We are a start-up selling inspection equipment to makers of epoxy insulators, castings and cable fittings.
We need an open industrial X-ray inspection manipulator with its generator, to stand in the customer's own shielded room.

1. Volume: 50 a year. The first five must be with pilot customers in eight months.
2. Cost: at most EUR 45,000 a unit at that volume, without the room and the operator's desk.
3. Parts: up to 30 kg, 250 mm across and 300 mm tall. The picture is live and shows at least 150 mm of the part at once.
4. Views: the part turns all the way round, in 25 s or less, and moves 150 mm to either side of the beam. The beam tilts 15 degrees on the part.
5. Beam height: 0.5 to 1.4 m above the floor, at 20 mm/s or more. When raised, the beam also turns vertical, for long fittings on the customer's own stand.
6. Radiation: 125 kV, with high-voltage connections to IEC 60526, so that cables can be replaced on site.
7. Supply: single-phase 230 V on a 32 A circuit, with a rated draw of 5.5 kW.
8. Room: 2.7 x 1.9 m of floor and a 2.7 m ceiling, with every movement inside that. The concrete floor may be drilled. Total mass is at most 700 kg.
9. Holding: nothing may sink or swing when power fails, even with someone pressing down with 250 N on the outer end of whatever carries the tube.
10. Stopping: emergency stops at the manipulator and at the generator. The room's door contacts must cut the beam, yet still allow slow setting-up.
11. Environment: dry works at 10 to 35 °C, with casting dust.

# The design

**What the limits mean**

The 30 kg part weighs about 300 N. The hard load case is the tube end: 250 N pressed down there while the power is off. The view of 150 mm fixes where the part stands between tube and detector.

**Getting the picture**

1. **One U-shaped arm carries tube and detector.** Two separate columns would need two synchronised lifts, and would lose alignment on every tilt. A curved C-track would tilt about the part itself, but needs a long precise curve. The U-arm needs one lift and one pivot.

2. **A 9-inch image intensifier with a camera.** A flat panel is shorter, but as a rule dearer. The intensifier's field is 228 mm.

3. **The part stands 195 mm to the detector's side of the pivot.** The focus lies 28 mm in front of the tube's axis and 1,038 mm from the intensifier's face. With the part at the pivot, the view is 228 x 618 / 1,038 = 136 mm, which is too little. At 195 mm it is 228 x 813 / 1,038 = 179 mm. The turning table's corners still pass about 35 mm from the intensifier. The price is that the vertical beam misses the table.

**Moving the part**

4. **Slide, turntable and table lift, stacked.**
   - The slide travels 350 mm on supported 16 mm shafts, which suit a folded tray that is not machined. Moving 65 kg at 2 % friction takes 13 N plus wiper and cable drag; the actuator gives 500 N. The trolley stops 25 mm short of the tray's front wall, so a finger is not crushed.
   - The turntable runs on a sealed four-point ring. Its 4:1 gears give 20 N·m at 3 rpm.
   - At 15 degrees the beam crosses the table's axis 195 x tan 15 = 52 mm above the pivot. A bought lifting column with 120 mm of travel brings small parts up to it. It lifts about 34 kg (334 N) and is rated 1,000 N.

**Carrying 123 kg up and down**

5. **A ball screw with a partial counterweight.** Carriage and arm come to an estimated 123 kg, or 1,207 N. The 60 W motor at 25 mm/s gives 2,400 N before losses and about 1,600 N after them, so it could lift without help. The 94 kg counterweight cuts the steady load to 29 kg (285 N), so the motor current shows an obstruction early. Full balance needs about four more 50 mm weights, but only 38 mm is left below the tie rods with the carriage at the top. The screw hangs from its upper bearings, so the load keeps it in tension. A brake holds it.

6. **Eight ball-bearing rollers on two ground bars.** Profiled guides would need a machined seat along a 1.9 m welded column. Tube and detector, 50 kg, hang 0.73 m ahead of the rails: 50 x 9.81 x 0.73 = 358 N·m, and the arm adds about 100. Over 240 mm and two rails that is about 950 N a roller, and about 1.4 kN with the 250 N at the tube end. Eccentric pins set the rollers; shimmed acetal pads take side play.

**Holding the tilt**

7. **A worm gear inside the arm.** The tube side is heavier by about 60 N·m. The leaning load adds 250 x 0.78 = 195 N·m, 255 in all. The pivot is designed to hold 300 N·m and to drive 175. A 150:1 gearmotor, whose own worm is self-locking, drives a second worm, which turns a 27-tooth wheel; so no brake is needed. At 300 N·m the wheel's teeth carry 300 / 0.054 = 5.6 kN, hence module 4 and bronze.

8. **A short fixed shaft with two taper roller bearings.** Sizes 32010 and 32008 fit the arm's 98 mm depth together with the wheel. A pin in a flange groove stops the arm about 5 degrees beyond its range of -30 to +120.

**Structure and floor**

9. **The arm is a welded box of 3 mm sheet, 134 x 98 mm.** The 31 kg tube unit bends it by 31 x 9.81 x 0.57 = 173 N·m at the nearer bulkhead, about 3 MPa. The column is two 6 mm folded channels.

10. **The stand is anchored.** A free-standing base would need ballast, or a foot where the slide stands, for a safe margin against tipping. The base plate is 900 x 503 x 30 mm with four M12 anchors. The oil tank and inverter stand in a separate cabinet, so the arm does not carry them.

**High voltage, leads and stops**

11. **Unbroken high-voltage cables, with plugs at both ends.** They enter and leave a slit 52 mm hose sideways, so no plug has to pass through it. The hose bends over an 80 mm drum and hangs slack for the low, tilted arm.

12. **Two levels of cut-off.** Stop buttons on arm and cabinet drop the generator and both drive supplies. Door contacts drop only the inverter; the axes then move only while a key is held. Five equal 24 V drive boards serve all the axes.

**How it is made at 50 a year**

- Column, carriage, arm, tray, cabinet and covers: laser-cut and mostly folded steel, welded or screwed. This needs no casting patterns or dies, which serves both cost and the eight months.
- Shafts, hubs, spacers and the pivot's flange: turned from bar. Gears: hobbed.
- Worm case and lid: milled 6061 aluminium, with the worm's bearing seats bored in line.
- Intensifier housing: spun 5052 aluminium, the one shape that needs its own former.
- Table and its foot: stainless 304, which needs no paint under the parts.
- Bought: tube, collimator, intensifier, generator units, motors, ball screw, worm set, bearings, slide actuator and lifting column.

**Order of assembly**

1. Weld the column, bolt it to the base, fit rails and stops.
2. Lower the counterweight on to a rod through the column; set yoke and ball screw.
3. Fit head plate, ropes, sheaves, lift motor and electronics.
4. Fit the front panels and the carriage; shim the pads and set the rollers.
5. Build the pivot gear as a cartridge, bolt it into the arm from behind, and hang the arm on the carriage.
6. Mount tube, collimator and intensifier.
7. Build the slide, level it square to the beam and anchor it.
8. Fill the cabinet, lay cables and hose, test earths and interlocks.

For service, the upper front panel comes off forward with the carriage down and opens a way down to the ball nut's grease nipple and the rope ends.

**Check against the brief**

1. Volume: suited to 50 a year. Eight months: to be confirmed with the suppliers of tube and generator.
2. Cost: not costed; the bought units need quotes and the made parts a costing before release. The intensifier, the sheet weldments and the common drive board serve it.
3. Part size: met; a 250 mm part turns 100 mm clear of the intensifier, and the beam reaches all of a 300 mm one, from 504 to 804 mm. View: met at the table's axis, live and about 179 mm. On the near side of a 250 mm part it is 228 x 688 / 1,038 = 151 mm, too close to call: the tube's supplier must confirm the focus, and the table must move towards the intensifier if the measured view falls short. 30 kg: met by the table lift's rating; the table's stiffness is to be tested.
4. Full turn: met, 20 s. Travel: met, 175 mm each way. Tilt: met; at 15 degrees and working height the tube's end is about 210 mm above the floor.
5. Height: met, 385 to 1,585 mm at 25 mm/s. Vertical beam: met with the arm high, but only beside the table, and tall parts must come off the table first, since the intensifier swings over it about 750 mm above the floor.
6. 125 kV and IEC 60526: met by the bought units.
7. 32 A: not shown. The units' ratings add up to 28 A, but only at a power factor of 1. Even 5.5 kW needs 5,500 / (230 x 32) = 0.75, and a rectifier with capacitors can fall below that. The inverter's supplier must state it, or a correction stage must be added. The 5.5 kW draw: kept by a cap, but without margin. Inverter and card rack together are rated above it, and 28 A x 230 V is about 6.4 kW in all. So the inverter is set to draw at most 3.9 kW, which costs about a fifth of the top tube power. With 0.9 kW for the card rack and about 0.7 kW for the 24 V supplies that makes 5.5 kW; the total is to be measured, and the cap lowered if it is more.
8. Floor: met, 2.41 x 1.67 m. Ceiling: met, about 2.4 m with the arm upright at the top. Mass: estimated 600 kg, to be weighed.
9. Holding: met by calculation at the pivot, 255 of 300 N·m. Open at the lift: 535 N turns the screw with 535 x 0.005 / 2π = 0.43 N·m, a tenth of it at the motor's brake, whose holding torque has to come from the supplier. Both are to be tested, as is the bought lifting column's hold on 334 N without power.
10. Emergency stops, and the beam cut by the door contacts: met. Setting-up with the door open: missed. It relies on the controller alone, which is to be tested, and a fault there could crush someone against table or floor. So with the door open both drive supplies must run through a held enabling switch with its own safety relay, and a contactor that bears their inrush. How the closed door bridges the switch has to be worked out, and so has the room: relay and contactor take 59 mm of the cabinet's rail, which has 38 mm free.
11. Dust: the axes have seals, wipers and an overlapping disc. Bare inlets would draw casting dust into the cabinet, so filter mats cover both of them, though they slow the cooling air. Their frames are glued on, and the mats pull out for changing. The fans also draw air through the 1 mm joints on either side of the cabinet's door and rear panel, so these must be closed with self-adhesive rubber strips. The third vent is the fans' outlet, where dust can drift in only while the mains is off. The head has no fan to pull air through a mat, so its cover has no vents. Dust and 35 °C are both to be tested.

**Weak spots**

- If the ropes fail, the braked screw has to hold all 1,207 N, or 0.96 N·m at the screw; the brake must be chosen for that. If the screw or its nut fails, 29 kg of imbalance still pulls the arm down. Holding it then is missed: the carriage must get a safety catch that grips the rails when it outruns the drive, and the catch's grip and the load on the rail screws have to be worked out.
- A new pivot motor means taking the arm off the carriage.
- Steep tilts need the arm high, and the controller, not a mechanical stop, keeps it off table and floor.
- The rails follow a column that is not machined, so the pads need 0.2 mm of play.

**To the buyer**

The model below has neither the carriage's safety catch, nor the enabling switch with its relay and contactor, nor the rubber strips on the cabinet's joints. We will not release it for building until all of them are in it, nor deliver a unit until they are proven on the first one built.

design.py (build123d, millimetres) builds the pieces and their assembly, and ends with product, the parts list, where each made piece names the folder of its shop programs. Its other words: bodies: what moves as one, the first standing still; joins: how the copies of a body hold; joints: a tree, each at 0 in the pose drawn; stops: copies that meet at the end of a range; couples: gears, screws, belts and cables; cables: drawn only; order: each copy with the way it comes from, and how far; show: about six seconds of the product at work; stands: false if it is held, hung or bolted down; mounted: what a wall, door or bench holds; carries: the load of its use; yearly: how many are made in a year; spec: the ratings, loads, sizes and flows of such a product; turn: leaves its place by turning; drives: what moves each axis; tools: tool points with their payload. Part 1 of 5:

FILE: design.py
"""U-arm X-ray inspection manipulator: a column with lift and pivot, a slide with turntable and table lift, and the generator cabinet."""

from functools import cache
from math import acos, atan2, cos, degrees, hypot, pi, radians, sin, tan

from build123d import *


SIDES = (-1, 1)
PITCH = {3: 0.5, 4: 0.7, 5: 0.8, 6: 1, 8: 1.25, 10: 1.5, 12: 1.75, 20: 2.5}
CLEARANCE = {3: 3.4, 4: 4.5, 5: 5.5, 6: 6.6, 8: 9, 10: 11, 12: 13.5}
bracket_sheet = 3  # clevises, motor saddle and feet
corner_gap = 0.3  # between the flanges of a folded box
slip_gap = 0.6  # a side, between a coated cover and what it slips over
land_h = 0.5  # of the lands and rivet nuts' heads that its screws draw it against
clinch_d = 5.4  # the hole for an M4 self-clinching nut
rivet_nut_d = 6  # and for an M4 rivet nut
stud_flange, lug_t = 0.8, 1.6  # of an earth stud and its ring terminal
press = 0.03  # interference of a bearing ring that is pressed home

# Base and column
base_w, base_front, base_back, base_t = 900, -138, 365, 30
jack_inset, anchor_inset = 32, 85
plate_t = 12  # flanges, head plate, bridge and bulkheads
foot_w, foot_front, foot_back = 314, -125, 95
col_w, col_front, col_back, col_wall, col_top = 256, -40, 70, 6, 1945
col_foot = base_t + plate_t
col_seam = (col_front + col_back) / 2
panel_front, panel_edge, panel_t, panel_r = -110, -58, 1.2, 25
collar_h, collar_t, panel_lap = 68, 2, 20
panel_z = (col_foot + collar_h - panel_lap, col_top - collar_h + panel_lap)
rail_bar, rail_w, rail_t, rail_y, rail_z = 20, 19, 19.6, -20.2, (198.5, 1771.5)  # ground all round from square bar
rail_pitch, rail_screw_count = 215, 8
stop_w, stop_size, stop_front, stop_back, stop_screw_y, buffer_x, buffer_y = 29, 30, -52, -7, -18, 19, -41
stop_z = (rail_z[0] - stop_size / 2, rail_z[1] + stop_size / 2)
peg_y, peg_z, peg_d, peg_l, peg_floor, hose_d = 45, 1810, 80, 104, 14, 52
peg_bore, strap_x, strap_t = 56, -184, 1.5

# Lift drive: a 25 x 5 ball screw behind the front panel, and a counterweight on two ropes
pivot_z, lift_range = 595, (-210, 990)
screw_y, screw_lead, lift_ratio = -81, 5, 10
support_l, support_w, support_h, support_cap_t = 80, 50, 30, 4
journal_d, race_d, race_w = 17, 40, 12  # 6203 and 7203
rope_x, rope_d, sheave_d = 89, 4, 96
sheave_y, weight_y = screw_y + sheave_d / 2, screw_y + sheave_d
weight_size, weight_count, weight_z, tie_x, guide_t, shoe_w = (230, 90, 50), 11, 1085, 50, 8, 224
stack_h = weight_count * weight_size[2]
prop_z, prop_d = weight_z - 8, 17  # a 16 mm rod through the column parks the counterweight
hand_x, hand_z, hand_size, hand_cover_t = 75, 1715, (60, 90), 1.5  # hand holes at the parked counterweight's rope ends
panel_joint, splice_h = pivot_z, 60  # the front panel's two lengths meet behind the carriage
spacer_l = 6
sheave_groove = rope_x + race_w / 2 + spacer_l
switch_size, switch_floor, switch_lead = (32, 8, 20), 5, 5  # on the column's back; the carriage passes over them, and trips them so far ahead of its buffers

# Head, from the top of the column
head_w, head_front, head_back, head_h, head_r, head_t = 328, -126, 100, 255, 18, 2
lid_h, lid_t, lid_lap, name_plate_t = 42, 1.5, 16, 1.5
head_deck = 2 * plate_t
block_x, block_t, block_h, block_y, sheave_z = 67, 20, 70, (-110, -18), 80
gear_deck, gear_deck_t, sheave_shoulder = head_deck + block_h, 6, block_x - block_t / 2 - 0.5
shelf_w, shelf_top, shelf_y, shelf_t = 270, 180, (-105, 80), 2
feed_hole, lead_hole = (-82, 82), (112, -70)
board_l, board_w, board_t, board_r, board_inset, standoff_h = 90, 60, 1.6, 2, 4.5, 8
board_plugs = {"supply": (-38, 0), "motor": (38, 0), "control": (-23, 23), "limits": (-3.5, 23), "sensors": (20, 23)}

# Carriage, from the pivot's height
car_w, car_front, car_back, car_h, cheek_t, car_back_t, trim_t = 320, -130, 85, 325, 8, 4, 4
cheek_x = car_w / 2 - cheek_t
roller_z, roller_x, roller_throw, pin_head, pin_flats, pad_z = 120, 134, 0.5, 3.5, 19, 148
roller_y = [rail_y + s * (rail_t + race_d) / 2 for s in SIDES]
pad_shim_t, pad_play = 1, 0.2  # the shims are chosen to suit the rails as they stand
bridge_y, bridge_h = -55, 150
yoke_l, yoke_w, yoke_h = 200, 50, 40
flange_d, flange_t, flange_spigot, flange_bolt_r, flange_bolt_step = 226, 14, 70, 97, 35
pivot_range, overrun = (-30, 120), 4
stop_pin_r, stop_pin_d, stop_pin_l, stop_pin_out, stop_groove_w, stop_groove_depth = 54, 10, 32, 8, 12, 6.5
stop_angles = (180 - pivot_range[1] - overrun, 180 - pivot_range[0] + overrun)

# Arm
arm_half, arm_h, arm_back, arm_front, leg_w, arm_t, arm_r, arm_corner = 665, 134, -146, -244, 94, 3, 30, 4
leg_in = arm_half - leg_w
leg_x = arm_half - leg_w / 2
tube_leg_end, screen_leg_end, leg_hole_d = -615, -643, 22
hatch_x, bulkhead_x, hatch_t, harness_y, harness_z = (-90, 298), (-78, 286), 8, -233, 37
over_nut_z = harness_z + 6  # where the harness crosses the pivot's lock nut
cleat_x, cleat_size = 182, (20, 36, 18)
cleat_z = arm_h / 2 - arm_t - cleat_size[2] / 2
service_y, service_size, service_window, service_t = -500, (210, 116), (170, 84), 4  # in the outer wall of the right leg

# Pivot gear inside the arm
worm_m, wheel_teeth, worm_d, wheel_w = 4, 27, 33, 22  # at a lead of 7 degrees it is the gearmotor's own worm that holds the arm
worm_x, worm_y = (worm_m * wheel_teeth + worm_d) / 2, -188
worm_lead = pi * worm_m
case_x, case_y, case_half, case_step, pocket_d, case_lid_t = (-70, 100), (-213, -154), 63.5, (-48, 45), 119, 12
spur_m, spur_teeth, spur_w, spur_z, spur_play = 1.5, 36, 10, -60, 0.1
worm_race_d, worm_race_w, worm_journal = 42, 13, 15  # 7302
wheel_bore, wheel_l, wheel_keyway, wheel_d = 44, 28.5, 25.3, 117
worm_cap_t, motor_plate_t, wheel_play = 6, 10, 0.15
pivot_motor_x = worm_x + spur_m * spur_teeth
pivot_ratio, seal_d, spigot_h, lid_boss_h, pocket_l = 150, 72, 6, 10, 37
wheel_key, spur_key = (50.5, 25, 12, 17), (spur_z + 7, 12, 4, 3.5)  # middle, length, width, floor
shaft_face = car_front - flange_t + 3

# Tube, cradle and collimator
tube_x, beam_y, tube_d, tube_wall, port_x, horn_z = -646, -750, 130, 9, 72, (-145, 165)
saddle_t, saddle_front, clamp_y, cap_back = 20, -103, 80, 92
saddle_z = arm_h / 2 - saddle_t
saddle_back = tube_leg_end - plate_t - beam_y
cradle_side = [(-70, saddle_front), (-130, -35), (-130, 35), (-118, cap_back)]
oval_w, oval_h, oval_t, oval_x, shell_t, shell_h = 140, 272, 3, -9, 1.5, 144
socket_x, socket_bore, socket_d, socket_l = -68, 38, 45, 45
horn_l, hv_plug_d, hv_plug_l, hv_boot_l, hv_cable_d, hv_bend = 90, 36, 130, 50, 14, 70  # IEC 60526 plugs and sockets
coll_x, coll_l, coll_y, coll_h = 84, 132, (-100, 110), 178

# Intensifier, from its face along the beam
face_x, ring_d, field_d, ring_bolt_r, bezel_t, window_d, window_t = 420, 290, 228, 135, 8, 258, 2
can_t, can_profile, can_r = 2.5, [(142, 12), (142, 110), (88, 155), (88, 260)], 8
can_l = can_profile[-1][1]
bracket_t, bracket_h, mount_bolt_r = 8, 200, 62
hood_h, hood_front, hood_t, hood_x, hood_notch = 210, -108, 1.5, (111, 295, 407), (99, 34)
hood_back, hood_lip, hood_seam = screen_leg_end - beam_y, arm_h / 2 + 1, -70

# Slide: the tray from its middle line, the trolley from the turntable's axis
tray_x, tray_w, tray_y, tray_t, tray_side, tray_end, tray_h = 195, 452, (-1215, -148), 3, 45, 95, 125
ledge_w, ledge_t, hatch_y, bay_x, bay_t = 39, 2, -244, 170, 1.5
tray_feet_y = (-1190, -275)
guide_x, guide_y, guide_z, guide_d = 198, (-1195, -295), 28, 16  # SBR16
guide_pitch, guide_hole_count = 150, 6
turn_y, slide_range, raise_range = -625, (-50, 300), (-10, 110)
deck_w, deck_y, deck_z, deck_t, bushing_y = 442, (-222, 255), 48, 5, (-197, 230)
deck_top, deck_hole = deck_z + deck_t, (-125, 200)
push_z, push_rear, push_pin, clevis_w, clevis_eye = 83, -181, -63, 34, 30
trolley_x, trolley_y, trolley_z, trolley_t, trolley_cut = (-185, 172), (-262, 305), (46, 155), 2, 37  # it stops 25 short of both ends of the tray, ISO 13854
hatch_holes = [(145.5, -200), (145.5, 233)]
top_plate_z, top_plate_t, slew_h = 138, 10, 22
turn_m, gear_teeth, pinion_teeth, gear_z, turn_ratio, turn_play, saddle_top = 2, 72, 18, 102, 150, 0.12, 94
pinion_y = turn_m * (gear_teeth + pinion_teeth) / 2
home_r, home_angle, home_gap, sleeve_hole = 60, 67.5, 1.5, 14
disc_d, disc_z, disc_t, post_foot_t = 290, 160, 10, 4
post_z = disc_z + disc_t + post_foot_t
post_inner, post_outer, sleeve_z = 102, 112, 285
table_w, table_z, table_t, cup_d, cup_h, cup_floor = 270, 500, 4, 110, 20, 4.5
table_top = table_z + table_t
sample_spots = [(43, -102), (-48, 82)]

# Generator cabinet, from the middle of its footprint
cab_at, cab_w, cab_l, cab_z, cab_t, door_w = (-1368, -177), 400, 660, (50, 706), 2, 350
cab_shelf_z, cab_rim, cab_lid_h, catch_x, catch_z, din_y = 380, 30, 20, 156, 630, 220
breaker_x, stand_breaker_x, rack_breaker_x, contactor_x, safety_x, control_supply_x, din_l = -123, -95.5, -77, (-49.5, -13, 23.5), (53.5, 76.5), 114.5, 320
cab_panel_top, cab_rail_z, cab_rail_w = cab_z[1] + lid_t - cab_lid_h - 2, catch_z + 14, 25
hook_x, hook_z, hook_t, door_peg_z = 140, 60, 3, 670
mat_size = (292, 104, 8)  # over each of the two air inlets
tank_l, hv_x, hv_z = 410, 40, 240

X, Y, Z = Vector(1, 0, 0), Vector(0, 1, 0), Vector(0, 0, 1)
UP, DOWN = (Align.CENTER, Align.CENTER, Align.MIN), (Align.CENTER, Align.CENTER, Align.MAX)
CUT = Mode.SUBTRACT


def at(spot, way=Z):
    """A place whose z points along way."""
    return Location(Plane(spot, x_dir=Y if abs(way.X) > 0.9 else X, z_dir=way))


def seats(spots, way=Z):
    return [at(spot, way) for spot in spots]


def under(places, depth):
    return [place * Pos(0, 0, -depth) for place in places]


def turned_over(places):
    return [place * Rot(180, 0, 0) for place in places]


def within(frames, places):
    return [frame * place for frame in frames for place in places]


def grid(xs, ys, z):
    return [(x, y, z) for x in xs for y in ys]


def pair(half, middle=0):
    return (middle - half, middle + half)


def ring(r, angles, z=0, x=0, y=0):
    return [(x + r * cos(radians(a)), y + r * sin(radians(a)), z) for a in angles]


def plan(z):
    return Plane.XY.offset(z)


def front(y):
    """Sketched in x and z; extrudes toward -y."""
    return Plane.XZ.offset(-y)


def side(x):
    """Sketched in y and z; extrudes toward +x."""
    return Plane.YZ.offset(x)


# The frames of the units
HOME = Location()
HEAD = Pos(0, 0, col_top)
WEIGHT = Pos(0, weight_y, weight_z)
LIFT = Pos(0, 0, pivot_z)
TUBE = Pos(tube_x, beam_y, pivot_z)
SCREEN = Pos(face_x, beam_y, pivot_z)
TRAY = Pos(tray_x, 0, 0)
TROLLEY = Pos(tray_x, turn_y, 0)
CABINET = Pos(*cab_at, 0)
BEAM = at((0, 0, 0), X)
HANDS = [HOME, Rot(0, 180, 0)]  # the right copy of a piece, and the left one
SHAFT = at((0, shaft_face, 0), -Y)
WORM = Pos(worm_x, worm_y, 0)
PIVOT_MOTOR = Pos(pivot_motor_x, worm_y, 0)
RAILS = [Pos(0, 0, sum(rail_z) / 2) * hand * Pos(col_w / 2, rail_y, 0) for hand in HANDS]
STOPS = [Pos(0, 0, z) * hand * Pos(col_w / 2, 0, 0) for z in stop_z for hand in HANDS]
COLLARS = [Pos(0, 0, col_foot), HEAD * Rot(0, 180, 0)]
SUPPORTS = [Pos(0, screw_y, col_foot), HEAD * Pos(0, screw_y, head_deck)]
SWITCHES = [Pos(0, col_back, pivot_z + end + s * (car_h / 2 - switch_lead)) for s, end in zip(SIDES, lift_range)]
ROLLERS = [hand * at((roller_x, y, z), X) * Rot(0, 0, 90 * s) for hand in HANDS for y in roller_y for s, z in zip(SIDES, pair(roller_z))]
SADDLES = [Pos(0, 0, z) for z in (-arm_h / 2, saddle_z)]
GUIDES = [Pos(x, sum(guide_y) / 2, tray_t) for x in pair(guide_x)]
BUSHINGS = [Pos(x, y, guide_z) for x in pair(guide_x) for y in bushing_y]
REAR_CLEVIS = at((guide_x, tray_y[1] - tray_t, push_z), -Y) * Rot(0, 0, 180)  # its pin goes in from the right
FRONT_CLEVIS = Pos(guide_x, push_pin, deck_top)
HEAD_BOARDS = [Pos(x, -72, shelf_top - shelf_t + standoff_h) for x in pair(50)]
TRAY_BOARDS = [Pos(x, -210, standoff_h) for x in (-150, -50, 50)]
CAB_SIDES = [HOME, Rot(0, 0, 180)]
HAND_HOLES = [at((x, col_back, hand_z), Y) for x in pair(hand_x)]
PEG = at((-col_w / 2, peg_y, peg_z), -X)
STRAP = Pos(strap_x, peg_y, peg_z) * Rot(-45, 0, 0) * Pos(0, 0, peg_d / 2)
SERVICE = at((arm_half, service_y, 0), X)

# Screw patterns: each place is where a head bears, with z out of the hole
jack_screws = seats(grid(pair(base_w / 2 - jack_inset), (base_front + jack_inset, base_back - jack_inset), base_t))
anchor_holes = seats(grid(pair(base_w / 2 - anchor_inset), (base_front + jack_inset, base_back - jack_inset), base_t))
foot_bolts = seats(grid(pair(143), (-108, -72, 42, 78), col_foot))
rail_screws = seats([(rail_w, 0, (k - (rail_screw_count - 1) / 2) * rail_pitch) for k in range(rail_screw_count)], X)
stop_screws = seats([(stop_w, stop_screw_y, z) for z in pair(7.5)], X)
switch_screws = seats([(x, switch_floor, 0) for x in pair(11)], Y)
peg_screw = [at((-col_w / 2 - peg_floor, peg_y, peg_z), -X)]
strap_screws = seats(grid(pair(38), [0], strap_t))
hand_screws = seats(grid([0], pair(hand_size[1] / 2 + 8), hand_cover_t))
prop_holes = [at((0, col_front, prop_z), -Y), at((0, col_back, prop_z), Y)]
panel_screws = [at((s * col_w / 2, -72, collar_h - panel_lap / 2), s * X) for s in SIDES]
splice_screws = [at((s * col_w / 2, -72, panel_joint + splice_h / 4), s * X) for s in SIDES]
support_screws = seats(grid(pair(31), pair(16), support_h))
box_screws = seats(grid(pair(122), (125, 165), base_t + 4))
head_bolts = seats(grid(pair(112), (-113, 84), head_deck))
cover_screws = [at((s * head_w / 2, y, plate_t / 2), s * X) for s in SIDES for y in (-70, 50)]
lid_screws = [at((s * (head_w / 2 + slip_gap + lid_t), y, head_h - lid_h + lid_lap / 2), s * X) for s in SIDES for y in (-70, 50)]
block_screws = seats(grid(pair(block_x), (-100, -58), gear_deck + gear_deck_t))
lift_motor_screws = seats(grid(pair(23), pair(23, screw_y), gear_deck), -Z)
shelf_screws = seats(grid(pair(149), (-90, 65), head_deck + shelf_t))
shelf_grommets = seats([(*lead_hole, shelf_top)])
supply_screws = seats(grid(pair(75), pair(25, 20), shelf_top - shelf_t), -Z)
board_screws = seats(grid(pair(board_l / 2 - board_inset), pair(board_w / 2 - board_inset), board_t))
tie_holes = seats(grid(pair(tie_x), [0], 0), -Z)
yoke_screws = seats([(x, bridge_y + plate_t, 0) for x in pair(45) + pair(70)], Y)
nut_screws = seats(ring(25.5, (-45, 0, 45, 135, 180, 225), yoke_h / 2 + 10, y=screw_y))
roller_screws = seats([(car_w / 2, y, s * (roller_z + roller_throw)) for y in roller_y for s in SIDES], X)
bridge_screws = seats([(car_w / 2, bridge_y + plate_t / 2, z) for z in (-50, 0, 50)], X)
back_screws = seats([(car_w / 2, 68, z) for z in pair(110)], X)
pad_seats = seats([(cheek_x, rail_y, z) for z in pair(pad_z)], -X)
trim_screws = [at((cheek_x + cheek_t / 2, y, s * (car_h / 2 + trim_t)), s * Z) for s in SIDES for y in (-90, 50)]
flange_screws = seats(ring(flange_bolt_r, [a + k * flange_bolt_step for a in (90, 270) for k in (-1, 0, 1)], flange_t))
shaft_screws = seats(ring(17, range(60, 360, 60), -4), -Z)
shaft_dowel = seats(ring(17, [0], -4), -Z)
FLANGE = at((0, car_front, 0), -Y)
case_screws = seats([(x, arm_back, s * z) for x, z in ((-60, 51), (26, 51), (92, 20)) for s in SIDES], Y)
cleat_screws = seats([(cleat_x, arm_back, z) for z in pair(cleat_z)], Y)
stop_pin_seat = at((-stop_pin_r, arm_back, 0), Y)
hatch_screws = seats([(x, arm_back, z) for x in bulkhead_x for z in (-48, 0, 48)], Y)
motor_plate_screws = seats([(x, arm_back, case_step[0] + 5) for x in (112, 148)], Y)
case_lid_screws = seats([(x, case_y[0] - case_lid_t, s * z) for x, z in ((-56, 52), (93, 17)) for s in SIDES], -Y)
worm_cap_screws = seats([(worm_x + x, worm_y + y, case_step[1] + worm_cap_t) for x, y in ((24, -14), (24, 14), (-15, 24))])
encoder_screws = seats(grid([worm_x], pair(17.5, worm_y), case_step[1] + 15))
pivot_motor_screws = seats(grid(pair(14, pivot_motor_x), pair(14, worm_y), case_step[0]), -Z)
service_screws = seats(grid(pair(96), pair(49), service_t))
arm_stop_seat = Pos(-55, 0, service_t)
TERMINALS = turned_over([Pos(35, z, 0) for z in pair(17)])
terminal_screws = seats(grid(pair(30), [0], 4))
KEYPAD_SEAT = Pos(leg_x + 4, -372, arm_h / 2)
keypad_screws = seats(grid([0], (-39, 87), 5))
leg_screws = seats([(x, 0, z) for x in pair(28) for z in pair(30)], -Y)
TUBE_LEG, SCREEN_LEG = Pos(-leg_x, tube_leg_end, 0), Pos(leg_x, screen_leg_end, 0)
saddle_screws = seats([(x, saddle_back + plate_t, saddle_t / 2) for x in (22, 58)], Y)
clamp_screws = seats([(-leg_in - tube_x, y, saddle_t / 2) for y in pair(clamp_y)], X)
shell_screws = seats([(cradle_side[1][0] - shell_t, y, saddle_t / 2) for y in pair(20)], -X)
SOCKET = at((socket_x, saddle_back + plate_t, 0), Y)
socket_screws = seats(ring(37, (90, 210, 330), 5))
PORT = at((port_x, 0, 0), X)
port_screws = seats(ring(28, range(45, 360, 90), 14))
lock_screw = [at((port_x + 7, -98, 0), -Y)]
keep_screws = [at((port_x + 7, 0, s * 44), s * Z) for s in SIDES]
bezel_screws = seats(ring(ring_bolt_r, range(15, 360, 30)), -Z)
mount_screws = seats(ring(mount_bolt_r, range(0, 360, 60), can_l + bracket_t))
hood_screws = seats([(x, hood_back + hood_t, z) for x in (180, 230) for z in pair(85)], Y)
post_seats = seats([(can_l + bracket_t, y, z) for y in pair(74) for z in pair(84)], X)
post_l = hood_x[2] - hood_t - can_l - bracket_t
ht_screws = seats([(can_l + bracket_t + 3, y, -84) for y in pair(56)], X)
guide_screws = seats(grid(pair(15), [(k - (guide_hole_count - 1) / 2) * guide_pitch for k in range(guide_hole_count)], 5))
tray_anchor_holes = seats(grid(pair(120), tray_feet_y, tray_t))
tray_jacks = seats(grid(pair(160), tray_feet_y, tray_t))
bay_grommets = [at((-25, hatch_y, 40), -Y), at((bay_x, -215, 46), X)]
bushing_screws = seats(grid(pair(16), pair(15), deck_top - guide_z))
clevis_screws = seats(grid([0], pair(15), 3))
skirt_screws = seats([(-tray_w / 2 - ledge_t, y, 25) for y in (-900, -550, -200)], -X)
tab_screw = [at((-207, tray_y[0], 58), -Y)]
lip_screws = seats([(x, tray_y[1] + ledge_t, 113) for x in (-150, 140)], Y)
tray_supply_screws = seats([(x, tray_y[1] - tray_t - 2, 92) for x in pair(118)], -Y)
pillar_spots = seats(grid(pair(90), pair(130), deck_top))
pillar_l = top_plate_z - deck_top
saddle_foot_screws = seats(grid(pair(58), (0, 100), deck_top + 3))
turn_motor_screws = seats(grid(pair(14), pair(16, pinion_y), saddle_top))
home_seat = seats(ring(home_r, [home_angle], saddle_top))
slew_screws = seats(ring(74, range(0, 360, 45), top_plate_z + top_plate_t))
gear_screws = seats(ring(48.5, range(0, 360, 45)), -Z)
slip_screws = seats(ring(17.5, (30, 150, 270), -2.5), -Z)
trolley_screws = [at((x, y, top_plate_z + top_plate_t / 2), s * Y) for s, y in zip(SIDES, trolley_y) for x in (-32, 51, 134)]
disc_screws = seats(ring(36, range(0, 360, 90), disc_t))
post_foot_screws = seats(ring(122, range(0, 360, 90), post_foot_t))
post_screws = seats(grid(pair(36), pair(36), 0), -Z)
table_screws = seats(grid(pair(55), pair(55), table_t))
cup_screws = seats(grid(pair(25), [0], cup_floor))
tank_screws = seats(grid(pair(120), pair(180), cab_z[0]), -Z)
inverter_screws = seats(grid(pair(120), (-280, -60), cab_shelf_z), -Z)
rack_screws = seats(grid(pair(100), (20, 120), cab_shelf_z), -Z)
din_screws = seats(grid(pair(din_l / 2 - 8), [din_y], cab_shelf_z + cab_t + 1))
vent_x = pair(70)
FANS = [at((x, cab_l / 2 - cab_t, 505), -Y) for x in vent_x]
fan_screws = seats(grid(pair(52.5), pair(52.5), -cab_t), -Z)
MATS = [Pos(0, -263, cab_z[0] + cab_t), at((0, cab_l / 2, 135), Y)]  # on the floor, and outside on the rear panel
HOOKS = [Pos(x, cab_t - cab_l / 2, hook_z) for x in pair(hook_x)]
floor_screws, middle_screws, top_screws = (seats([(x, cab_l / 2, z + 17) for x in pair(140)], Y) for z in (cab_z[0], cab_shelf_z, cab_rail_z))
rear_screws = floor_screws + middle_screws + top_screws
cab_lid_screws = seats([(cab_w / 2 + slip_gap + lid_t, y, cab_z[1] - 11) for y in pair(250)], X)
catch_seats = seats([(x, -cab_l / 2, catch_z) for x in pair(catch_x)], -Y)
door_peg = [at((0, -cab_l / 2, door_peg_z), -Y)]  # its nut centres the door in a slot of the rail
stop_seat, key_seat = at((-110, cab_l / 2, 620), Y), at((-40, cab_l / 2, 620), Y)
outlet_seat = at((20, cab_l / 2, 335), Y)
outlet_screws = seats(grid(pair(88), pair(25), 2))
outlet_spots = {"mains": (-60, 0), "stand": (-20, 0), "stator": (20, 0), "control": (60, 0)}
tank_sockets = seats([(x, tank_l / 2 + 20, hv_z) for x in pair(hv_x)], Y)
tank_stud = at((-110, tank_l / 2, 220), Y)
entry_seat = at((0, cab_l / 2, hv_z), Y)
entry_screws = seats(grid(pair(86), pair(44), 6))


# Features that many pieces share


def bore(places, d, depth):
    with Locations(*places):
        Cylinder(d / 2, depth, align=DOWN, mode=CUT)


def boss(places, d, height):
    with Locations(*places):
        Cylinder(d / 2, height, align=UP)


def block(xs, ys, zs, mode=Mode.ADD):
    with Locations((min(xs), min(ys), min(zs))):
        Box(*(abs(b - a) for a, b in (xs, ys, zs)), align=Align.MIN, mode=mode)


def clear(places, m, depth):
    bore(places, CLEARANCE[m], depth)


def countersink(places, m, depth):
    """For ISO 10642, whose head is 2.24 x the thread across."""
    clear(places, m, depth)
    with Locations(*places):
        Cone(m / 2, 1.12 * m, 0.62 * m, align=DOWN, mode=CUT)


def cable_hole(places, d, depth):
    bore(places, d, depth)
    with Locations(*places):
        Cone(d / 2, d / 2 + 1, 1, align=DOWN, mode=CUT)


def blind_tap(places, m, depth):
    """A thread with its core hole two pitches deeper."""
    bore(places, m, depth)
    bore(places, m - PITCH[m], depth + 2 * PITCH[m])


def rectangle(us, vs, r=0):
    with BuildSketch() as sketch:
        with Locations((sum(us) / 2, sum(vs) / 2)):
            Rectangle(us[1] - us[0], vs[1] - vs[0])
        if r:
            fillet(sketch.vertices(), r)
    return sketch.sketch


def slot(length, width, rotation=0):
    with BuildSketch() as sketch:
        SlotOverall(length, width, rotation=rotation)
    return sketch.sketch


def quadrant(t, r):
    """The section of a square bend in the corner at the origin."""
    with BuildSketch() as sketch:
        with Locations((r + t, r + t)):
            Circle(r + t)
            Circle(r, mode=CUT)
        Rectangle(r + t, r + t, align=Align.MIN, mode=Mode.INTERSECT)
    return sketch.sketch


def outline(corners):
    """A face through corners (u, v) or (u, v, radius)."""
    with BuildSketch() as sketch:
        Polygon(*(c[:2] for c in corners), align=None)
        for u, v, r in (c for c in corners if len(c) == 3 and c[2]):
            fillet(sketch.vertices().sort_by_distance((u, v, 0))[0], r)
    return sketch.sketch


def bent(path, t, r):
    """The section of a sheet that lies to the left of path, bent to the inside radius r."""
    spots = [Vector(*p) for p in path]
    ways = [(b - a).normalized() for a, b in zip(spots, spots[1:])]
    near, far = [], []
    for spot, a, b in zip(spots, ways[:1] + ways, ways + ways[-1:]):
        other, turn = spot + Z.cross(a + b) * (t / (1 + a.dot(b))), a.cross(b).Z
        radii = (0, 0) if abs(turn) < 1e-9 else (r + t, r) if turn > 0 else (r, r + t)
        near.append((spot.X, spot.Y, radii[0]))
        far.append((other.X, other.Y, radii[1]))
    return outline(near + far[::-1])


def section(corners):
    """Half the section of a round piece through corners (r, z) or (r, z, chamfer), to revolve about z."""
    points = []
    for before, corner, after in zip(corners[-1:] + corners, corners, corners[1:] + corners[:1]):
        spot = Vector(*corner[:2])
        ends = [spot + (Vector(*p[:2]) - spot).normalized() * corner[2] for p in (before, after)] if len(corner) == 3 else [spot]
        points += [(p.X, p.Y) for p in ends]
    return Plane.XZ * outline(points)


def fold(plane, a, b, height, t, r, ears=(0, 0)):
    """A flange that rises along the plane's z from the outer edge a-b of a sheet lying to the left of it; ears widen it past the bend."""
    start, way = plane.from_local_coords(a), (plane.from_local_coords(b) - plane.from_local_coords(a))
    across = Plane(start, x_dir=plane.z_dir.cross(way).normalized(), z_dir=way.normalized())
    extrude(across * quadrant(t, r), way.length, dir=across.z_dir)
    extrude(across.offset(-ears[0]) * rectangle((0, t), (r + t, height)), way.length + sum(ears), dir=across.z_dir)


def pan(plane, corners, heights, t, r):
    """A folded box on the plane, through its outer corners (anticlockwise), with a flange of that height on each edge."""
    spots = [Vector(*c) for c in corners]
    ways = [(b - a).normalized() for a, b in zip(spots, spots[1:] + spots[:1])]
    slants = [tan(acos(a.dot(b)) / 2) for a, b in zip(ways[-1:] + ways, ways)]
    floor = [p + (Z.cross(w) + w * k) * (r + t) for p, w, k in zip(spots, ways, slants)]
    extrude(plane * outline([(p.X, p.Y) for p in floor]), t, dir=plane.z_dir)
    for i, (way, height) in enumerate(zip(ways, heights)):
        j = (i + 1) % len(spots)
        relief = [t if slants[k] < 0.9 else 0 for k in (i, j)]  # at blunt corners
        ends = spots[i] + way * (slants[i] * (r + t) + relief[0]), spots[j] - way * (slants[j] * (r + t) + relief[1])
        fold(plane, *ends, height, t, r, [r * slants[k] - corner_gap + more for k, more in zip((i, j), relief)])


def corners_of(us, vs):
    return [(us[0], vs[0]), (us[1], vs[0]), (us[1], vs[1]), (us[0], vs[1])]


def teeth(module, count, backlash):
    """An involute gear of 20 degrees, with a tooth on +x."""
    pitch = module * count / 2
    base, root, tip = pitch * cos(radians(20)), pitch - 1.25 * module, pitch + module
    unwound = lambda r: tan(acos(base / r)) - acos(base / r)
    half = lambda r: (pi * module / 2 - backlash) / (2 * pitch) + unwound(pitch) - unwound(max(r, base))
    spot = lambda r, a: Vector(r * cos(a), r * sin(a))
    start, step, edges = max(root + 0.4 * module, base), 2 * pi / count, []
    radii = [start + (tip - start) * k / 4 for k in range(5)]
    knee = root + 0.32 * module
    foot = half(knee) + 0.18 * module / root
    for a in (k * step for k in range(count)):
        for s in SIDES:
            edges += Wire.make_polygon([spot(root, a + s * foot), spot(knee, a + s * half(knee)), spot(start, a + s * half(start))], close=False).edges()
            edges.append(Edge.make_spline([spot(r, a + s * half(r)) for r in radii]))
        edges.append(Edge.make_three_point_arc(spot(tip, a - half(tip)), spot(tip, a), spot(tip, a + half(tip))))
        edges.append(Edge.make_three_point_arc(spot(root, a + foot), spot(root, a + step / 2), spot(root, a + step - foot)))
    return Face(Wire(edges))


def key_shape(z, length, w, r):
    """The round-ended outline of a DIN 6885 key on the +x side of a shaft."""
    return side(r) * Pos(0, z) * slot(length, w, 90)


# Base and column


def make_base_plate():
    with BuildPart() as p:
        extrude(rectangle(pair(base_w / 2), (base_front, base_back), 12), base_t)
        bore(jack_screws, 20, base_t)
        clear(anchor_holes, 12, base_t)  # for M12 floor anchors
        bore(under(foot_bolts, plate_t), 12, base_t)
        blind_tap(under(box_screws, 4), 6, 12)
    return p.part


def make_foot_flange():
    with BuildPart() as p:
        extrude(plan(base_t) * rectangle(pair(foot_w / 2), (foot_front, foot_back), 8), plate_t)
        clear(foot_bolts, 12, plate_t)
        bore(under(within(SUPPORTS[:1], support_screws), support_h), 6, plate_t)
    return p.part


def column_half(y):
    path = [(-col_w / 2, col_seam), (-col_w / 2, y), (col_w / 2, y), (col_w / 2, col_seam)]
    return plan(col_foot) * bent(path if y < col_seam else path[::-1], col_wall, col_wall)


def make_front_channel():
    with BuildPart() as p:
        extrude(column_half(col_front), col_top - col_foot, dir=Z)
        bore(under(within(RAILS, rail_screws), rail_w) + under(within(STOPS, stop_screws), stop_w), 6, col_wall)
        bore(prop_holes[:1], prop_d, col_wall)
    return p.part


def make_rear_channel():
    with BuildPart() as p:
        extrude(column_half(col_back), col_top - col_foot, dir=Z)
        bore(under(peg_screw, peg_floor), 6, col_wall)
        bore(under(within(SWITCHES, switch_screws), switch_floor), 3, col_wall)
        bore(prop_holes[1:], prop_d, col_wall)
        for place in HAND_HOLES:
            extrude(place * rectangle(*(pair(size / 2) for size in hand_size), 10), -col_wall, mode=CUT)
        bore(under(within(HAND_HOLES, hand_screws), hand_cover_t), 4, col_wall)
    return p.part


def make_hand_cover():
    with BuildPart() as p:
        extrude(rectangle(pair(hand_size[0] / 2 + 8), pair(hand_size[1] / 2 + 16), 5), hand_cover_t)
        clear(hand_screws, 4, hand_cover_t)
    return p.part


def nose(inset, t):
    x, y = col_w / 2 - inset, panel_front + inset
    return bent([(-x, panel_edge), (-x, y), (x, y), (x, panel_edge)], t, panel_r - inset - t)


def make_collar():
    with BuildPart() as p:
        extrude(nose(panel_t, collar_t), collar_h, dir=Z)
        bore(under(panel_screws, panel_t), clinch_d, collar_t)
    return p.part


def panel_length(z0, z1, screws):
    with BuildPart() as p:
        extrude(plan(z0) * nose(0, panel_t), z1 - z0, dir=Z)
        clear(screws, 4, panel_t)
    return p.part


def make_front_panel():  # it comes off forward with the carriage down, and frees the ball nut and the ropes
    return panel_length(panel_joint + corner_gap, panel_z[1], within(COLLARS[1:], panel_screws) + splice_screws)


def make_lower_panel():
    return panel_length(panel_z[0], panel_joint, within(COLLARS[:1], panel_screws))


def make_panel_splice():
    with BuildPart() as p:
        extrude(plan(panel_joint) * nose(panel_t, collar_t), splice_h / 2, both=True)
        bore(under(splice_screws, panel_t), clinch_d, collar_t)
    return p.part


def make_rail():
    with BuildPart() as p:
        block((0, rail_w), pair(rail_t / 2), pair((rail_z[1] - rail_z[0]) / 2))
        countersink(rail_screws, 6, rail_w)
    return p.part


def make_stop_block():
    with BuildPart() as p:
        block((0, stop_w), (stop_front, stop_back), pair(stop_size / 2))
        countersink(stop_screws, 6, stop_w)
        bore([at((buffer_x, buffer_y, stop_size / 2))], 6, stop_size)
    return p.part


def make_hose_peg():
    r, inside = peg_d / 2, peg_bore / 2
    with BuildPart() as p:
        revolve(section([(3.3, 0), (20, 0, 0.5), (20, 8), (r, 8, 1), (r, peg_l, 1), (inside, peg_l, 0.5), (inside, peg_floor), (3.3, peg_floor)]), Axis.Z)
        blind_tap(under(within([PEG.inverse() * STRAP], strap_screws), strap_t), 4, 8)
    return p.part


# Head


def head_outline(inset):
    return rectangle(pair(head_w / 2 - inset), (head_front + inset, head_back - inset), head_r - inset)


def make_top_flange():
    x, y = col_w / 2 - col_wall, col_back - col_wall
    with BuildPart() as p:
        extrude(head_outline(head_t + slip_gap), plate_t)
        for screw in cover_screws[:2]:
            block(pair(head_w / 2 - head_t - slip_gap + land_h), pair(8, screw.position.Y), (0, plate_t))
        extrude(outline([(-100, -106, 6), (100, -106, 6), (x, -83, 6), (x, y, 4), (-x, y, 4), (-x, -83, 6)]), plate_t, dir=Z, mode=CUT)
        cable_hole([at((*feed_hole, 0), -Z)], 20, plate_t)
        bore(under(head_bolts, plate_t), 8, plate_t)
        blind_tap(under(cover_screws, head_t + slip_gap - land_h), 4, 10)
    return p.part


def make_head_plate():
    with BuildPart() as p:
        extrude(plan(plate_t) * head_outline(3), plate_t)
        bore([at((0, screw_y, head_deck))], 30, plate_t)
        bore(seats(grid(pair(rope_x), (screw_y, weight_y), head_deck)), 18, plate_t)  # the rope ends pass with their nuts
        cable_hole([at((*feed_hole, head_deck))], 20, plate_t)
        clear(head_bolts, 8, plate_t)
        bore(within([Pos(0, screw_y, head_deck - support_h)], support_screws), 6, plate_t)
        bore(under(block_screws, block_h + gear_deck_t), 8, plate_t)
        bore(under(shelf_screws, shelf_t), 5, plate_t)
    return p.part


def make_screw_support():
    with BuildPart() as p:
        block(pair(support_l / 2), pair(support_w / 2), (0, support_h))
        seat = support_h - 2 * race_w
        revolve(section([(0, 0), (17, 0), (17, seat), (race_d / 2, seat), (race_d / 2, support_h - 0.5), (race_d / 2 + 0.5, support_h), (0, support_h)]), Axis.Z, mode=CUT)
        clear(support_screws, 6, support_h)
    return p.part


def make_support_cap():
    with BuildPart() as p:
        extrude(plan(support_h) * rectangle(pair(support_l / 2), pair(support_w / 2), 4), support_cap_t)
        bore([at((0, 0, support_h), -Z)], 34, support_cap_t)
        clear(under(support_screws, -support_cap_t), 6, support_cap_t)
    return p.part


def make_sheave_block():
    with BuildPart() as p:
        block(pair(block_t / 2), block_y, (0, block_h))
        bore([at((block_t / 2, sheave_y, sheave_z - head_deck), X)], journal_d, block_t)
        clear(seats([(0, s.position.Y, block_h) for s in block_screws[:2]]), 8, block_h)
    return p.part


def make_sheave_shaft():
    r, groove = journal_d / 2, sheave_groove
    end = [(9, sheave_shoulder), (r, sheave_shoulder), (r, groove), (6, groove), (6, groove + 1.5), (r, groove + 1.5), (r, groove + 5, 0.8), (0, groove + 5)]  # for a DIN 6799 clip
    with BuildPart() as p:
        revolve(section([(c[0], -c[1], *c[2:]) for c in end[::-1]] + end), Axis.Z)
    return p.part


def make_sheave():
    r, floor, seat = sheave_d / 2 + 4, (sheave_d - rope_d) / 2, (race_d - press / 2) / 2
    with BuildPart() as p:
        revolve(section([(seat, -8, 0.5), (r, -8, 0.5), (r, 8, 0.5), (17, 8), (17, race_w / 2), (seat, race_w / 2)]), Axis.Z)
        revolve(Plane.XZ * Pos(floor + 10, 0) * slot(20, 5), Axis.Z, mode=CUT)
    return p.part


def make_gearbox_plate():
    with BuildPart() as p:
        extrude(plan(gear_deck) * rectangle(pair(block_x + block_t / 2), (-120, -45), 5), gear_deck_t)
        bore([at((0, screw_y, gear_deck), -Z)], 30, gear_deck_t)
        clear(block_screws, 8, gear_deck_t)
        clear(lift_motor_screws, 6, gear_deck_t)
    return p.part


def make_head_shelf():
    x, toe, low = shelf_w / 2, head_w / 2 - 5, head_deck + shelf_t
    with BuildPart() as p:
        extrude(front(shelf_y[1]) * bent([(toe, low), (x, low), (x, shelf_top), (-x, shelf_top), (-x, low), (-toe, low)], shelf_t, shelf_t), shelf_y[1] - shelf_y[0], dir=-Y)
        clear(shelf_screws, 5, shelf_t)
        clear(supply_screws, 4, shelf_t)
        bore(under(within(HEAD_BOARDS, board_screws), board_t + standoff_h - shelf_t), 4.2, shelf_t)
        bore(shelf_grommets, 20, shelf_t)
    return p.part


def band(inset, t):
    """A closed shell round the head, with its seam at the back."""
    x, y0, y1 = head_w / 2 - inset, head_front + inset, head_back - inset
    return bent([(-0.1, y1), (-x, y1), (-x, y0), (x, y0), (x, y1), (0.1, y1)], t, head_r - inset - t)


def make_head_cover():  # without vents, since no fan would draw air through a mat
    with BuildPart() as p:
        extrude(band(0, head_t), head_h - lid_h + lid_lap, dir=Z)
        clear(cover_screws, 4, head_t)
        bore(under(lid_screws, lid_t + slip_gap), rivet_nut_d, head_t)
    return p.part


def make_lid_band():
    with BuildPart() as p:
        extrude(plan(head_h - lid_h) * band(-lid_t - slip_gap, lid_t), lid_h - lid_t, dir=Z)
        clear(lid_screws, 4, lid_t)
    return p.part


def make_lid_top():
    with BuildPart() as p:
        extrude(plan(head_h - lid_t) * head_outline(-lid_t - slip_gap), lid_t)
    return p.part


def make_name_plate():
    with BuildPart() as p:
        extrude(rectangle(pair(35), pair(13), 3), name_plate_t)
    return p.part


def make_drive_board():
    with BuildPart() as p:
        extrude(rectangle(pair(board_l / 2), pair(board_w / 2), board_r), board_t)
        bore(board_screws, 3.2, board_t)
    return p.part


# Counterweight


def make_weight():
    with BuildPart() as p:
        Box(*weight_size, align=UP)
        clear(tie_holes, 12, weight_size[2])
    return p.part


def make_cage_plate():
    with BuildPart() as p:
        extrude(rectangle(pair(weight_size[0] / 2), pair(weight_size[1] / 2), 5), plate_t)
        clear(tie_holes, 12, plate_t)
        bore(seats(grid(pair(rope_x), [0], plate_t)), 8, plate_t)
    return p.part


def make_weight_guide():
    x, y = col_w / 2 - col_wall - 1, (col_back - col_front) / 2 - col_wall - 1
    with BuildPart() as p:
        extrude(rectangle(pair(weight_size[0] / 2), pair(weight_size[1] / 2), 5), guide_t)
        for middle in pair(26):  # the side shoes run on either side of the column's seams
            extrude(rectangle(pair(x), pair(12, middle), 4), guide_t)
        extrude(rectangle(pair(shoe_w / 2), pair(y), 3), guide_t)  # the front and rear shoes bridge the hand holes
        clear(tie_holes, 12, guide_t)
        bore(seats(grid(pair(rope_x), [0], guide_t)), 12, guide_t)
    return p.part


# Carriage


def make_carriage_front():
    with BuildPart() as p:
        block(pair(cheek_x), (car_front, car_front + plate_t), pair(car_h / 2))
        bore([FLANGE], flange_spigot, plate_t)
        bore(under(within([FLANGE], flange_screws), flange_t), 10, plate_t)
    return p.part


def make_carriage_cheek():
    with BuildPart() as p:
        block((cheek_x, car_w / 2), (car_front, car_back), pair(car_h / 2))
        countersink(roller_screws, 8, cheek_t)
        countersink(bridge_screws, 6, cheek_t)
        countersink(back_screws, 4, cheek_t)
        bore(pad_seats, 8, 5)
        blind_tap(under(trim_screws, trim_t), 4, 10)
    return p.part


def make_carriage_back():
    with BuildPart() as p:
        extrude(plan(-car_h / 2) * bent([(cheek_x, 55), (cheek_x, car_back), (-cheek_x, car_back), (-cheek_x, 55)], car_back_t, car_back_t), car_h, dir=Z)
        bore(under(within(HANDS, back_screws), cheek_t), 4, car_back_t)
    return p.part


def make_carriage_trim():  # it meets the buffer, and leaves a gap at the back for the limit switch
    x, notch, y0, y1 = col_w / 2 + 4, pair(rail_t / 2 + 2, rail_y), panel_front - 2, col_back + 6
    gap = switch_size[0] / 2 + 6
    inside = [(gap, y1), (x, y1, 6), (x, notch[1]), (x + rail_w - 2, notch[1], 1), (x + rail_w - 2, notch[0], 1), (x, notch[0]), (x, y0, panel_r), (0.2, y0)]
    with BuildPart() as p:
        extrude(plan(-trim_t / 2) * outline([(0.2, car_front), (car_w / 2, car_front, 2), (car_w / 2, car_back, 2), (gap, car_back)] + inside), trim_t, dir=Z)
        clear(seats([(s.position.X, s.position.Y, trim_t / 2) for s in trim_screws[:2]]), 4, trim_t)
    return p.part


def make_bridge():
    with BuildPart() as p:
        block(pair(cheek_x), (bridge_y, bridge_y + plate_t), pair(bridge_h / 2))
        countersink(yoke_screws, 8, plate_t)
        blind_tap(under(within(HANDS, bridge_screws), cheek_t), 6, 14)
    return p.part


def make_yoke():
    top = yoke_h / 2
    with BuildPart() as p:
        block(pair(yoke_l / 2), (bridge_y - yoke_w, bridge_y), pair(top))
        with Locations((0, screw_y, 0)):
            Cylinder(20, yoke_h, mode=CUT)
        with Locations((0, screw_y, top)):
            Cone(20, 20.5, 0.5, align=DOWN, mode=CUT)
        blind_tap(under(nut_screws, 10), 6, 13)
        blind_tap(seats(grid(pair(rope_x), [screw_y], top)), 8, 22)
        blind_tap(under(yoke_screws, plate_t), 8, 15)
    return p.part


def make_roller_pin():  # its thread lies off centre, so that a thin spanner on its head sets the roller
    length = cheek_x - roller_x - 0.3
    with BuildPart() as p:
        revolve(section([(0, -pin_head), (11, -pin_head), (11, 0), (journal_d / 2, 0), (journal_d / 2, length, 0.5), (0, length)]), Axis.Z)
        for s in SIDES:
            block(pair(11), (s * pin_flats / 2, s * 11), (-pin_head, 0), CUT)
        bore([at((roller_throw, 0, length))], 8, length + pin_head)
    return p.part


def make_spacer():
    with BuildPart() as p:
        revolve(section([(8.6, 0), (11.5, 0, 0.3), (11.5, spacer_l, 0.3), (8.6, spacer_l, 0.3)]), Axis.Z)
    return p.part


def make_side_pad():
    with BuildPart() as p:
        height = cheek_x - col_w / 2 - rail_w - pad_shim_t - pad_play
        revolve(section([(0, -5), (4.07, -5, 0.4), (4.07, 0), (9, 0), (9, height, 1), (0, height)]), Axis.Z)
    return p.part


# Pivot


def stop_groove():
    """The way of the arm's stop pin on the flange."""
    with BuildSketch() as sketch:
        SlotArc(Edge.make_circle(stop_pin_r, start_angle=stop_angles[0], end_angle=stop_angles[1]), stop_groove_w)
    return sketch.sketch


def make_pivot_flange():
    r, spigot, floor = flange_d / 2, flange_spigot / 2 - 0.02, flange_t - 3
    with BuildPart() as p:
        revolve(section([(0, -4), (spigot, -4, 0.8), (spigot, 0), (r, 0, 0.5), (r, flange_t, 1.5), (30, flange_t, 0.5), (30, floor), (0, floor)]), Axis.Z)
        countersink(flange_screws, 10, flange_t)
        clear(shaft_screws, 8, floor + 4)
        bore(shaft_dowel, 8, floor + 4)
        extrude(plan(flange_t) * stop_groove(), stop_groove_depth, dir=-Z, mode=CUT)
    return p.part


def make_pivot_shaft():  # the front cone stays 0.5 off the wheel, so that the lock nut sets the bearings
    seat, end = wheel_bore / 2 - 0.03, 36 + wheel_l
    steps = [(0, 0), (29.97, 0, 1), (29.97, 13), (25 + press / 2, 13), (25 + press / 2, 36, 0.5), (seat, 36), (seat, end, 0.5), (20, end)]  # seal, 32010, wheel, 32008
    with BuildPart() as p:
        revolve(section(steps + [(20, 81), (18.8, 81), (18.8, 84), (20, 84), (20, 95, 1.2), (0, 95)]), Axis.Z)  # M40 x 1.5
        for turn in (0, 180):
            extrude(Rot(0, 0, turn) * key_shape(*wheel_key), 6, mode=CUT)
        blind_tap(under(shaft_screws, 4), 8, 17)
        bore(under(shaft_dowel, 4), 8, 14)
    return p.part


def wheel_gap(z):
    """The gap that the worm's thread rolls out of its wheel, at z from the wheel's middle plane."""
    pitch, r, slope = worm_m * wheel_teeth / 2, worm_d / 2, tan(radians(20))
    deepest = ((r + 1.2 * worm_m) ** 2 - z**2) ** 0.5 - r
    spot = lambda radius, angle: Vector(radius * cos(angle), radius * sin(angle), z)
    flanks = []
    for s in SIDES:
        polar = []
        for depth in (-5 + (deepest + 5) * k / 5 for k in range(6)):
            reach = hypot(r + depth, z)
            along = s * (worm_lead / 4 + wheel_play / 2 + (r - reach) * slope) + worm_m / 2 * atan2(z, r + depth)
            contact = depth / (s * slope * (r + depth) / reach + worm_m / 2 * z / reach**2)
            polar.append((hypot(pitch - depth, contact), atan2(contact, pitch - depth) + (along - contact) / pitch))
        flanks.append(([spot(*point) for point in polar], spot(pitch - deepest - 0.3, polar[-1][1] - s * 0.4 / pitch)))
    (a, a_root), (b, b_root) = flanks
    floor = Wire.make_polygon([a[-1], a_root, b_root, b[-1]], close=False)
    mouth = Wire.make_polygon([b[0], b[0] + 5 * X, a[0] + 5 * X, a[0]], close=False)
    return Wire([Edge.make_spline(a), *floor.edges(), Edge.make_spline(b[::-1]), *mouth.edges()])


def make_worm_wheel():  # throated, and bought with its worm: 290 MPa on the flanks at 175 N m and 380 at 300, where CuSn12Ni bears 520
    r, middle = wheel_bore / 2, wheel_w / 2
    gap = Solid.make_loft([wheel_gap(k * (middle + 0.5) / 2) for k in range(-2, 3)])
    with BuildPart() as p:
        revolve(section([(r, 0, 0.5), (wheel_d / 2, 0), (wheel_d / 2, wheel_w), (28.5, wheel_w), (28.5, wheel_l), (r, wheel_l)]), Axis.Z)
        with Locations((0, 0, middle)):
            Torus(worm_x, worm_d / 2 - worm_m, mode=CUT)
            with PolarLocations(0, wheel_teeth, 180 / wheel_teeth):
                add(gap, mode=CUT)
        block(pair(wheel_keyway), pair(wheel_key[2] / 2), (0, wheel_l), CUT)
    return p.part


worm_half, worm_root_w, worm_tip, worm_shoulder, worm_top = 25, 2.7, worm_d / 2 + worm_m, case_step[1] - worm_race_w, 47.5
gear_seat_d, worm_seat_d, clip_groove, magnet_size = 11.98, worm_journal + 0.02, (9, 1.15), (6, 3)
magnet_seat = 0.5  # it only centres the encoder's magnet, whose poles stand clear of the steel


def gear_seat(r):
    """A shaft's end below its spur gear, with the groove for a DIN 6799 clip."""
    floor, low = clip_groove[0] / 2, spur_z - clip_groove[1]
    return [(0, low - 1.5), (r - 0.4, low - 1.5), (r, low - 1.1), (r, low), (floor, low), (floor, spur_z), (r, spur_z)]


def worm_blank():
    gear, seat, low = gear_seat_d / 2, worm_seat_d / 2, -case_step[1]
    half = [(worm_tip, worm_half - 2), (worm_tip - 2, worm_half), (10, worm_half), (10, worm_shoulder), (seat, worm_shoulder)]
    return gear_seat(gear) + [(gear, low), (seat - 0.5, low), (seat, low + 0.5)] + [(r, -z) for r, z in half[::-1]] + half + [(seat, worm_top - 0.5), (seat - 0.5, worm_top), (0, worm_top)]


def make_worm():
    tip, root = worm_tip, worm_d / 2 - 1.25 * worm_m
    mouth = worm_root_w / 2 + (tip + 0.5 - root) * tan(radians(20))
    groove = Plane.XZ * outline([(root, -worm_root_w / 2), (tip + 0.5, -mouth), (tip + 0.5, mouth), (root, worm_root_w / 2)])
    turn = Solid.sweep(groove.face(), Wire([Edge.make_helix(worm_lead, worm_lead, worm_d / 2)]), is_frenet=True)
    with BuildPart() as p:
        revolve(section(worm_blank()), Axis.Z)
        for k in range(-3, 3):
            add(Pos(0, 0, k * worm_lead) * turn, mode=CUT)
        extrude(key_shape(*spur_key), 3, mode=CUT)
        bore([at((0, 0, worm_top))], magnet_size[0] + 0.1, magnet_seat)
    return p.part

def make_spur_gear():
    with BuildPart() as p:
        extrude(teeth(spur_m, spur_teeth, spur_play), spur_w, dir=Z)
        boss([at((0, 0, spur_w))], 19, 5)
        revolve(section([(0, 0), (6, 0), (6, spur_w + 4.6), (6.4, spur_w + 5), (0, spur_w + 5)]), Axis.Z, mode=CUT)
        block((0, 7.8), pair(2), (0, spur_w + 5), CUT)
    return p.part


def make_worm_case():
    low, high = case_step
    with BuildPart() as p:
        block(case_x, case_y, pair(case_half))
        block((40, case_x[1]), case_y, (-case_half, low), CUT)
        block((43, case_x[1]), case_y, (high, case_half), CUT)
        bore([at((0, case_y[1], 0), Y)], 80 - press, 20)  # 32010
        bore([at((0, case_y[1], 0), Y)], seal_d, 22)
        bore([at((0, case_y[0], 0), -Y)], pocket_d, pocket_l)
        bore([at((worm_x, worm_y, high))], worm_race_d - press, 2 * high)
        bore([at((worm_x, worm_y, high))], 36, high - low)
        blind_tap(under(case_screws, hatch_t), 8, 14)
        bore(under([stop_pin_seat], hatch_t), stop_pin_d, stop_pin_l - stop_pin_out - hatch_t + 1.5)
        blind_tap(under(case_lid_screws, case_lid_t), 6, 11)
        blind_tap(under(worm_cap_screws, worm_cap_t), 5, 11)
    return p.part


def make_case_lid():
    face = at((0, case_y[0] - case_lid_t, 0), -Y)
    with BuildPart() as p:
        corners = [(case_x[0], -case_half, 5), (22, -case_half, 10), (case_x[1], -26, 5), (case_x[1], 26, 5), (22, case_half, 10), (case_x[0], case_half, 5)]
        extrude(front(case_y[0]) * outline(corners), case_lid_t, dir=-Y)
        boss([at((0, case_y[0], 0), Y)], pocket_d - 0.1, spigot_h)
        boss([at((0, case_y[0], 0), Y)], 94, lid_boss_h)
        bore([face], 68 - press, 19)  # 32008
        bore([face], 62, case_lid_t + lid_boss_h)
        clear(case_lid_screws, 6, case_lid_t)
    return p.part


def make_worm_cap():  # shimmed, to take the end play out of the worm's bearings
    with BuildPart() as p:
        extrude(plan(case_step[1]) * rectangle((46, case_x[1] + 1), (case_y[0], case_y[1] - 2), 4), worm_cap_t)
        bore([at((worm_x, worm_y, case_step[1] + worm_cap_t))], 28, worm_cap_t)
        clear(worm_cap_screws, 5, worm_cap_t)
        bore(under(encoder_screws, 9), 3, worm_cap_t)
    return p.part


def make_motor_plate():
    with BuildPart() as p:
        block((case_x[1] + 2, 160), (-216, case_y[1]), (case_step[0], case_step[0] + motor_plate_t))
        bore([at((pivot_motor_x, worm_y, case_step[0]), -Z)], 22, motor_plate_t)
        countersink(pivot_motor_screws, 5, motor_plate_t)
        blind_tap(under(motor_plate_screws, hatch_t), 5, 9)
    return p.part


def make_pivot_plate():  # with the arm upright, 330 N m bend it by 100 MPa between the case and the cleats
    with BuildPart() as p:
        block(hatch_x, (arm_back - hatch_t, arm_back), pair(case_half))
        bore([at((0, arm_back, 0), Y)], seal_d, hatch_t)  # lip seal
        countersink(case_screws, 8, hatch_t)
        countersink(hatch_screws + cleat_screws, 6, hatch_t)
        countersink(motor_plate_screws, 5, hatch_t)
        bore([stop_pin_seat], stop_pin_d, hatch_t)
    return p.part


# Arm

arm_room = arm_h / 2 - arm_t


def arm_outline():
    r = arm_corner + arm_t
    outside = [(arm_half, screen_leg_end), (arm_half, arm_back, r), (-arm_half, arm_back, r), (-arm_half, tube_leg_end)]
    return outline(outside + [(-leg_in, tube_leg_end), (-leg_in, arm_front, arm_r), (leg_in, arm_front, arm_r), (leg_in, screen_leg_end)])


def make_arm_bottom():
    with BuildPart() as p:
        extrude(plan(-arm_h / 2) * arm_outline(), arm_t, dir=Z)
    return p.part
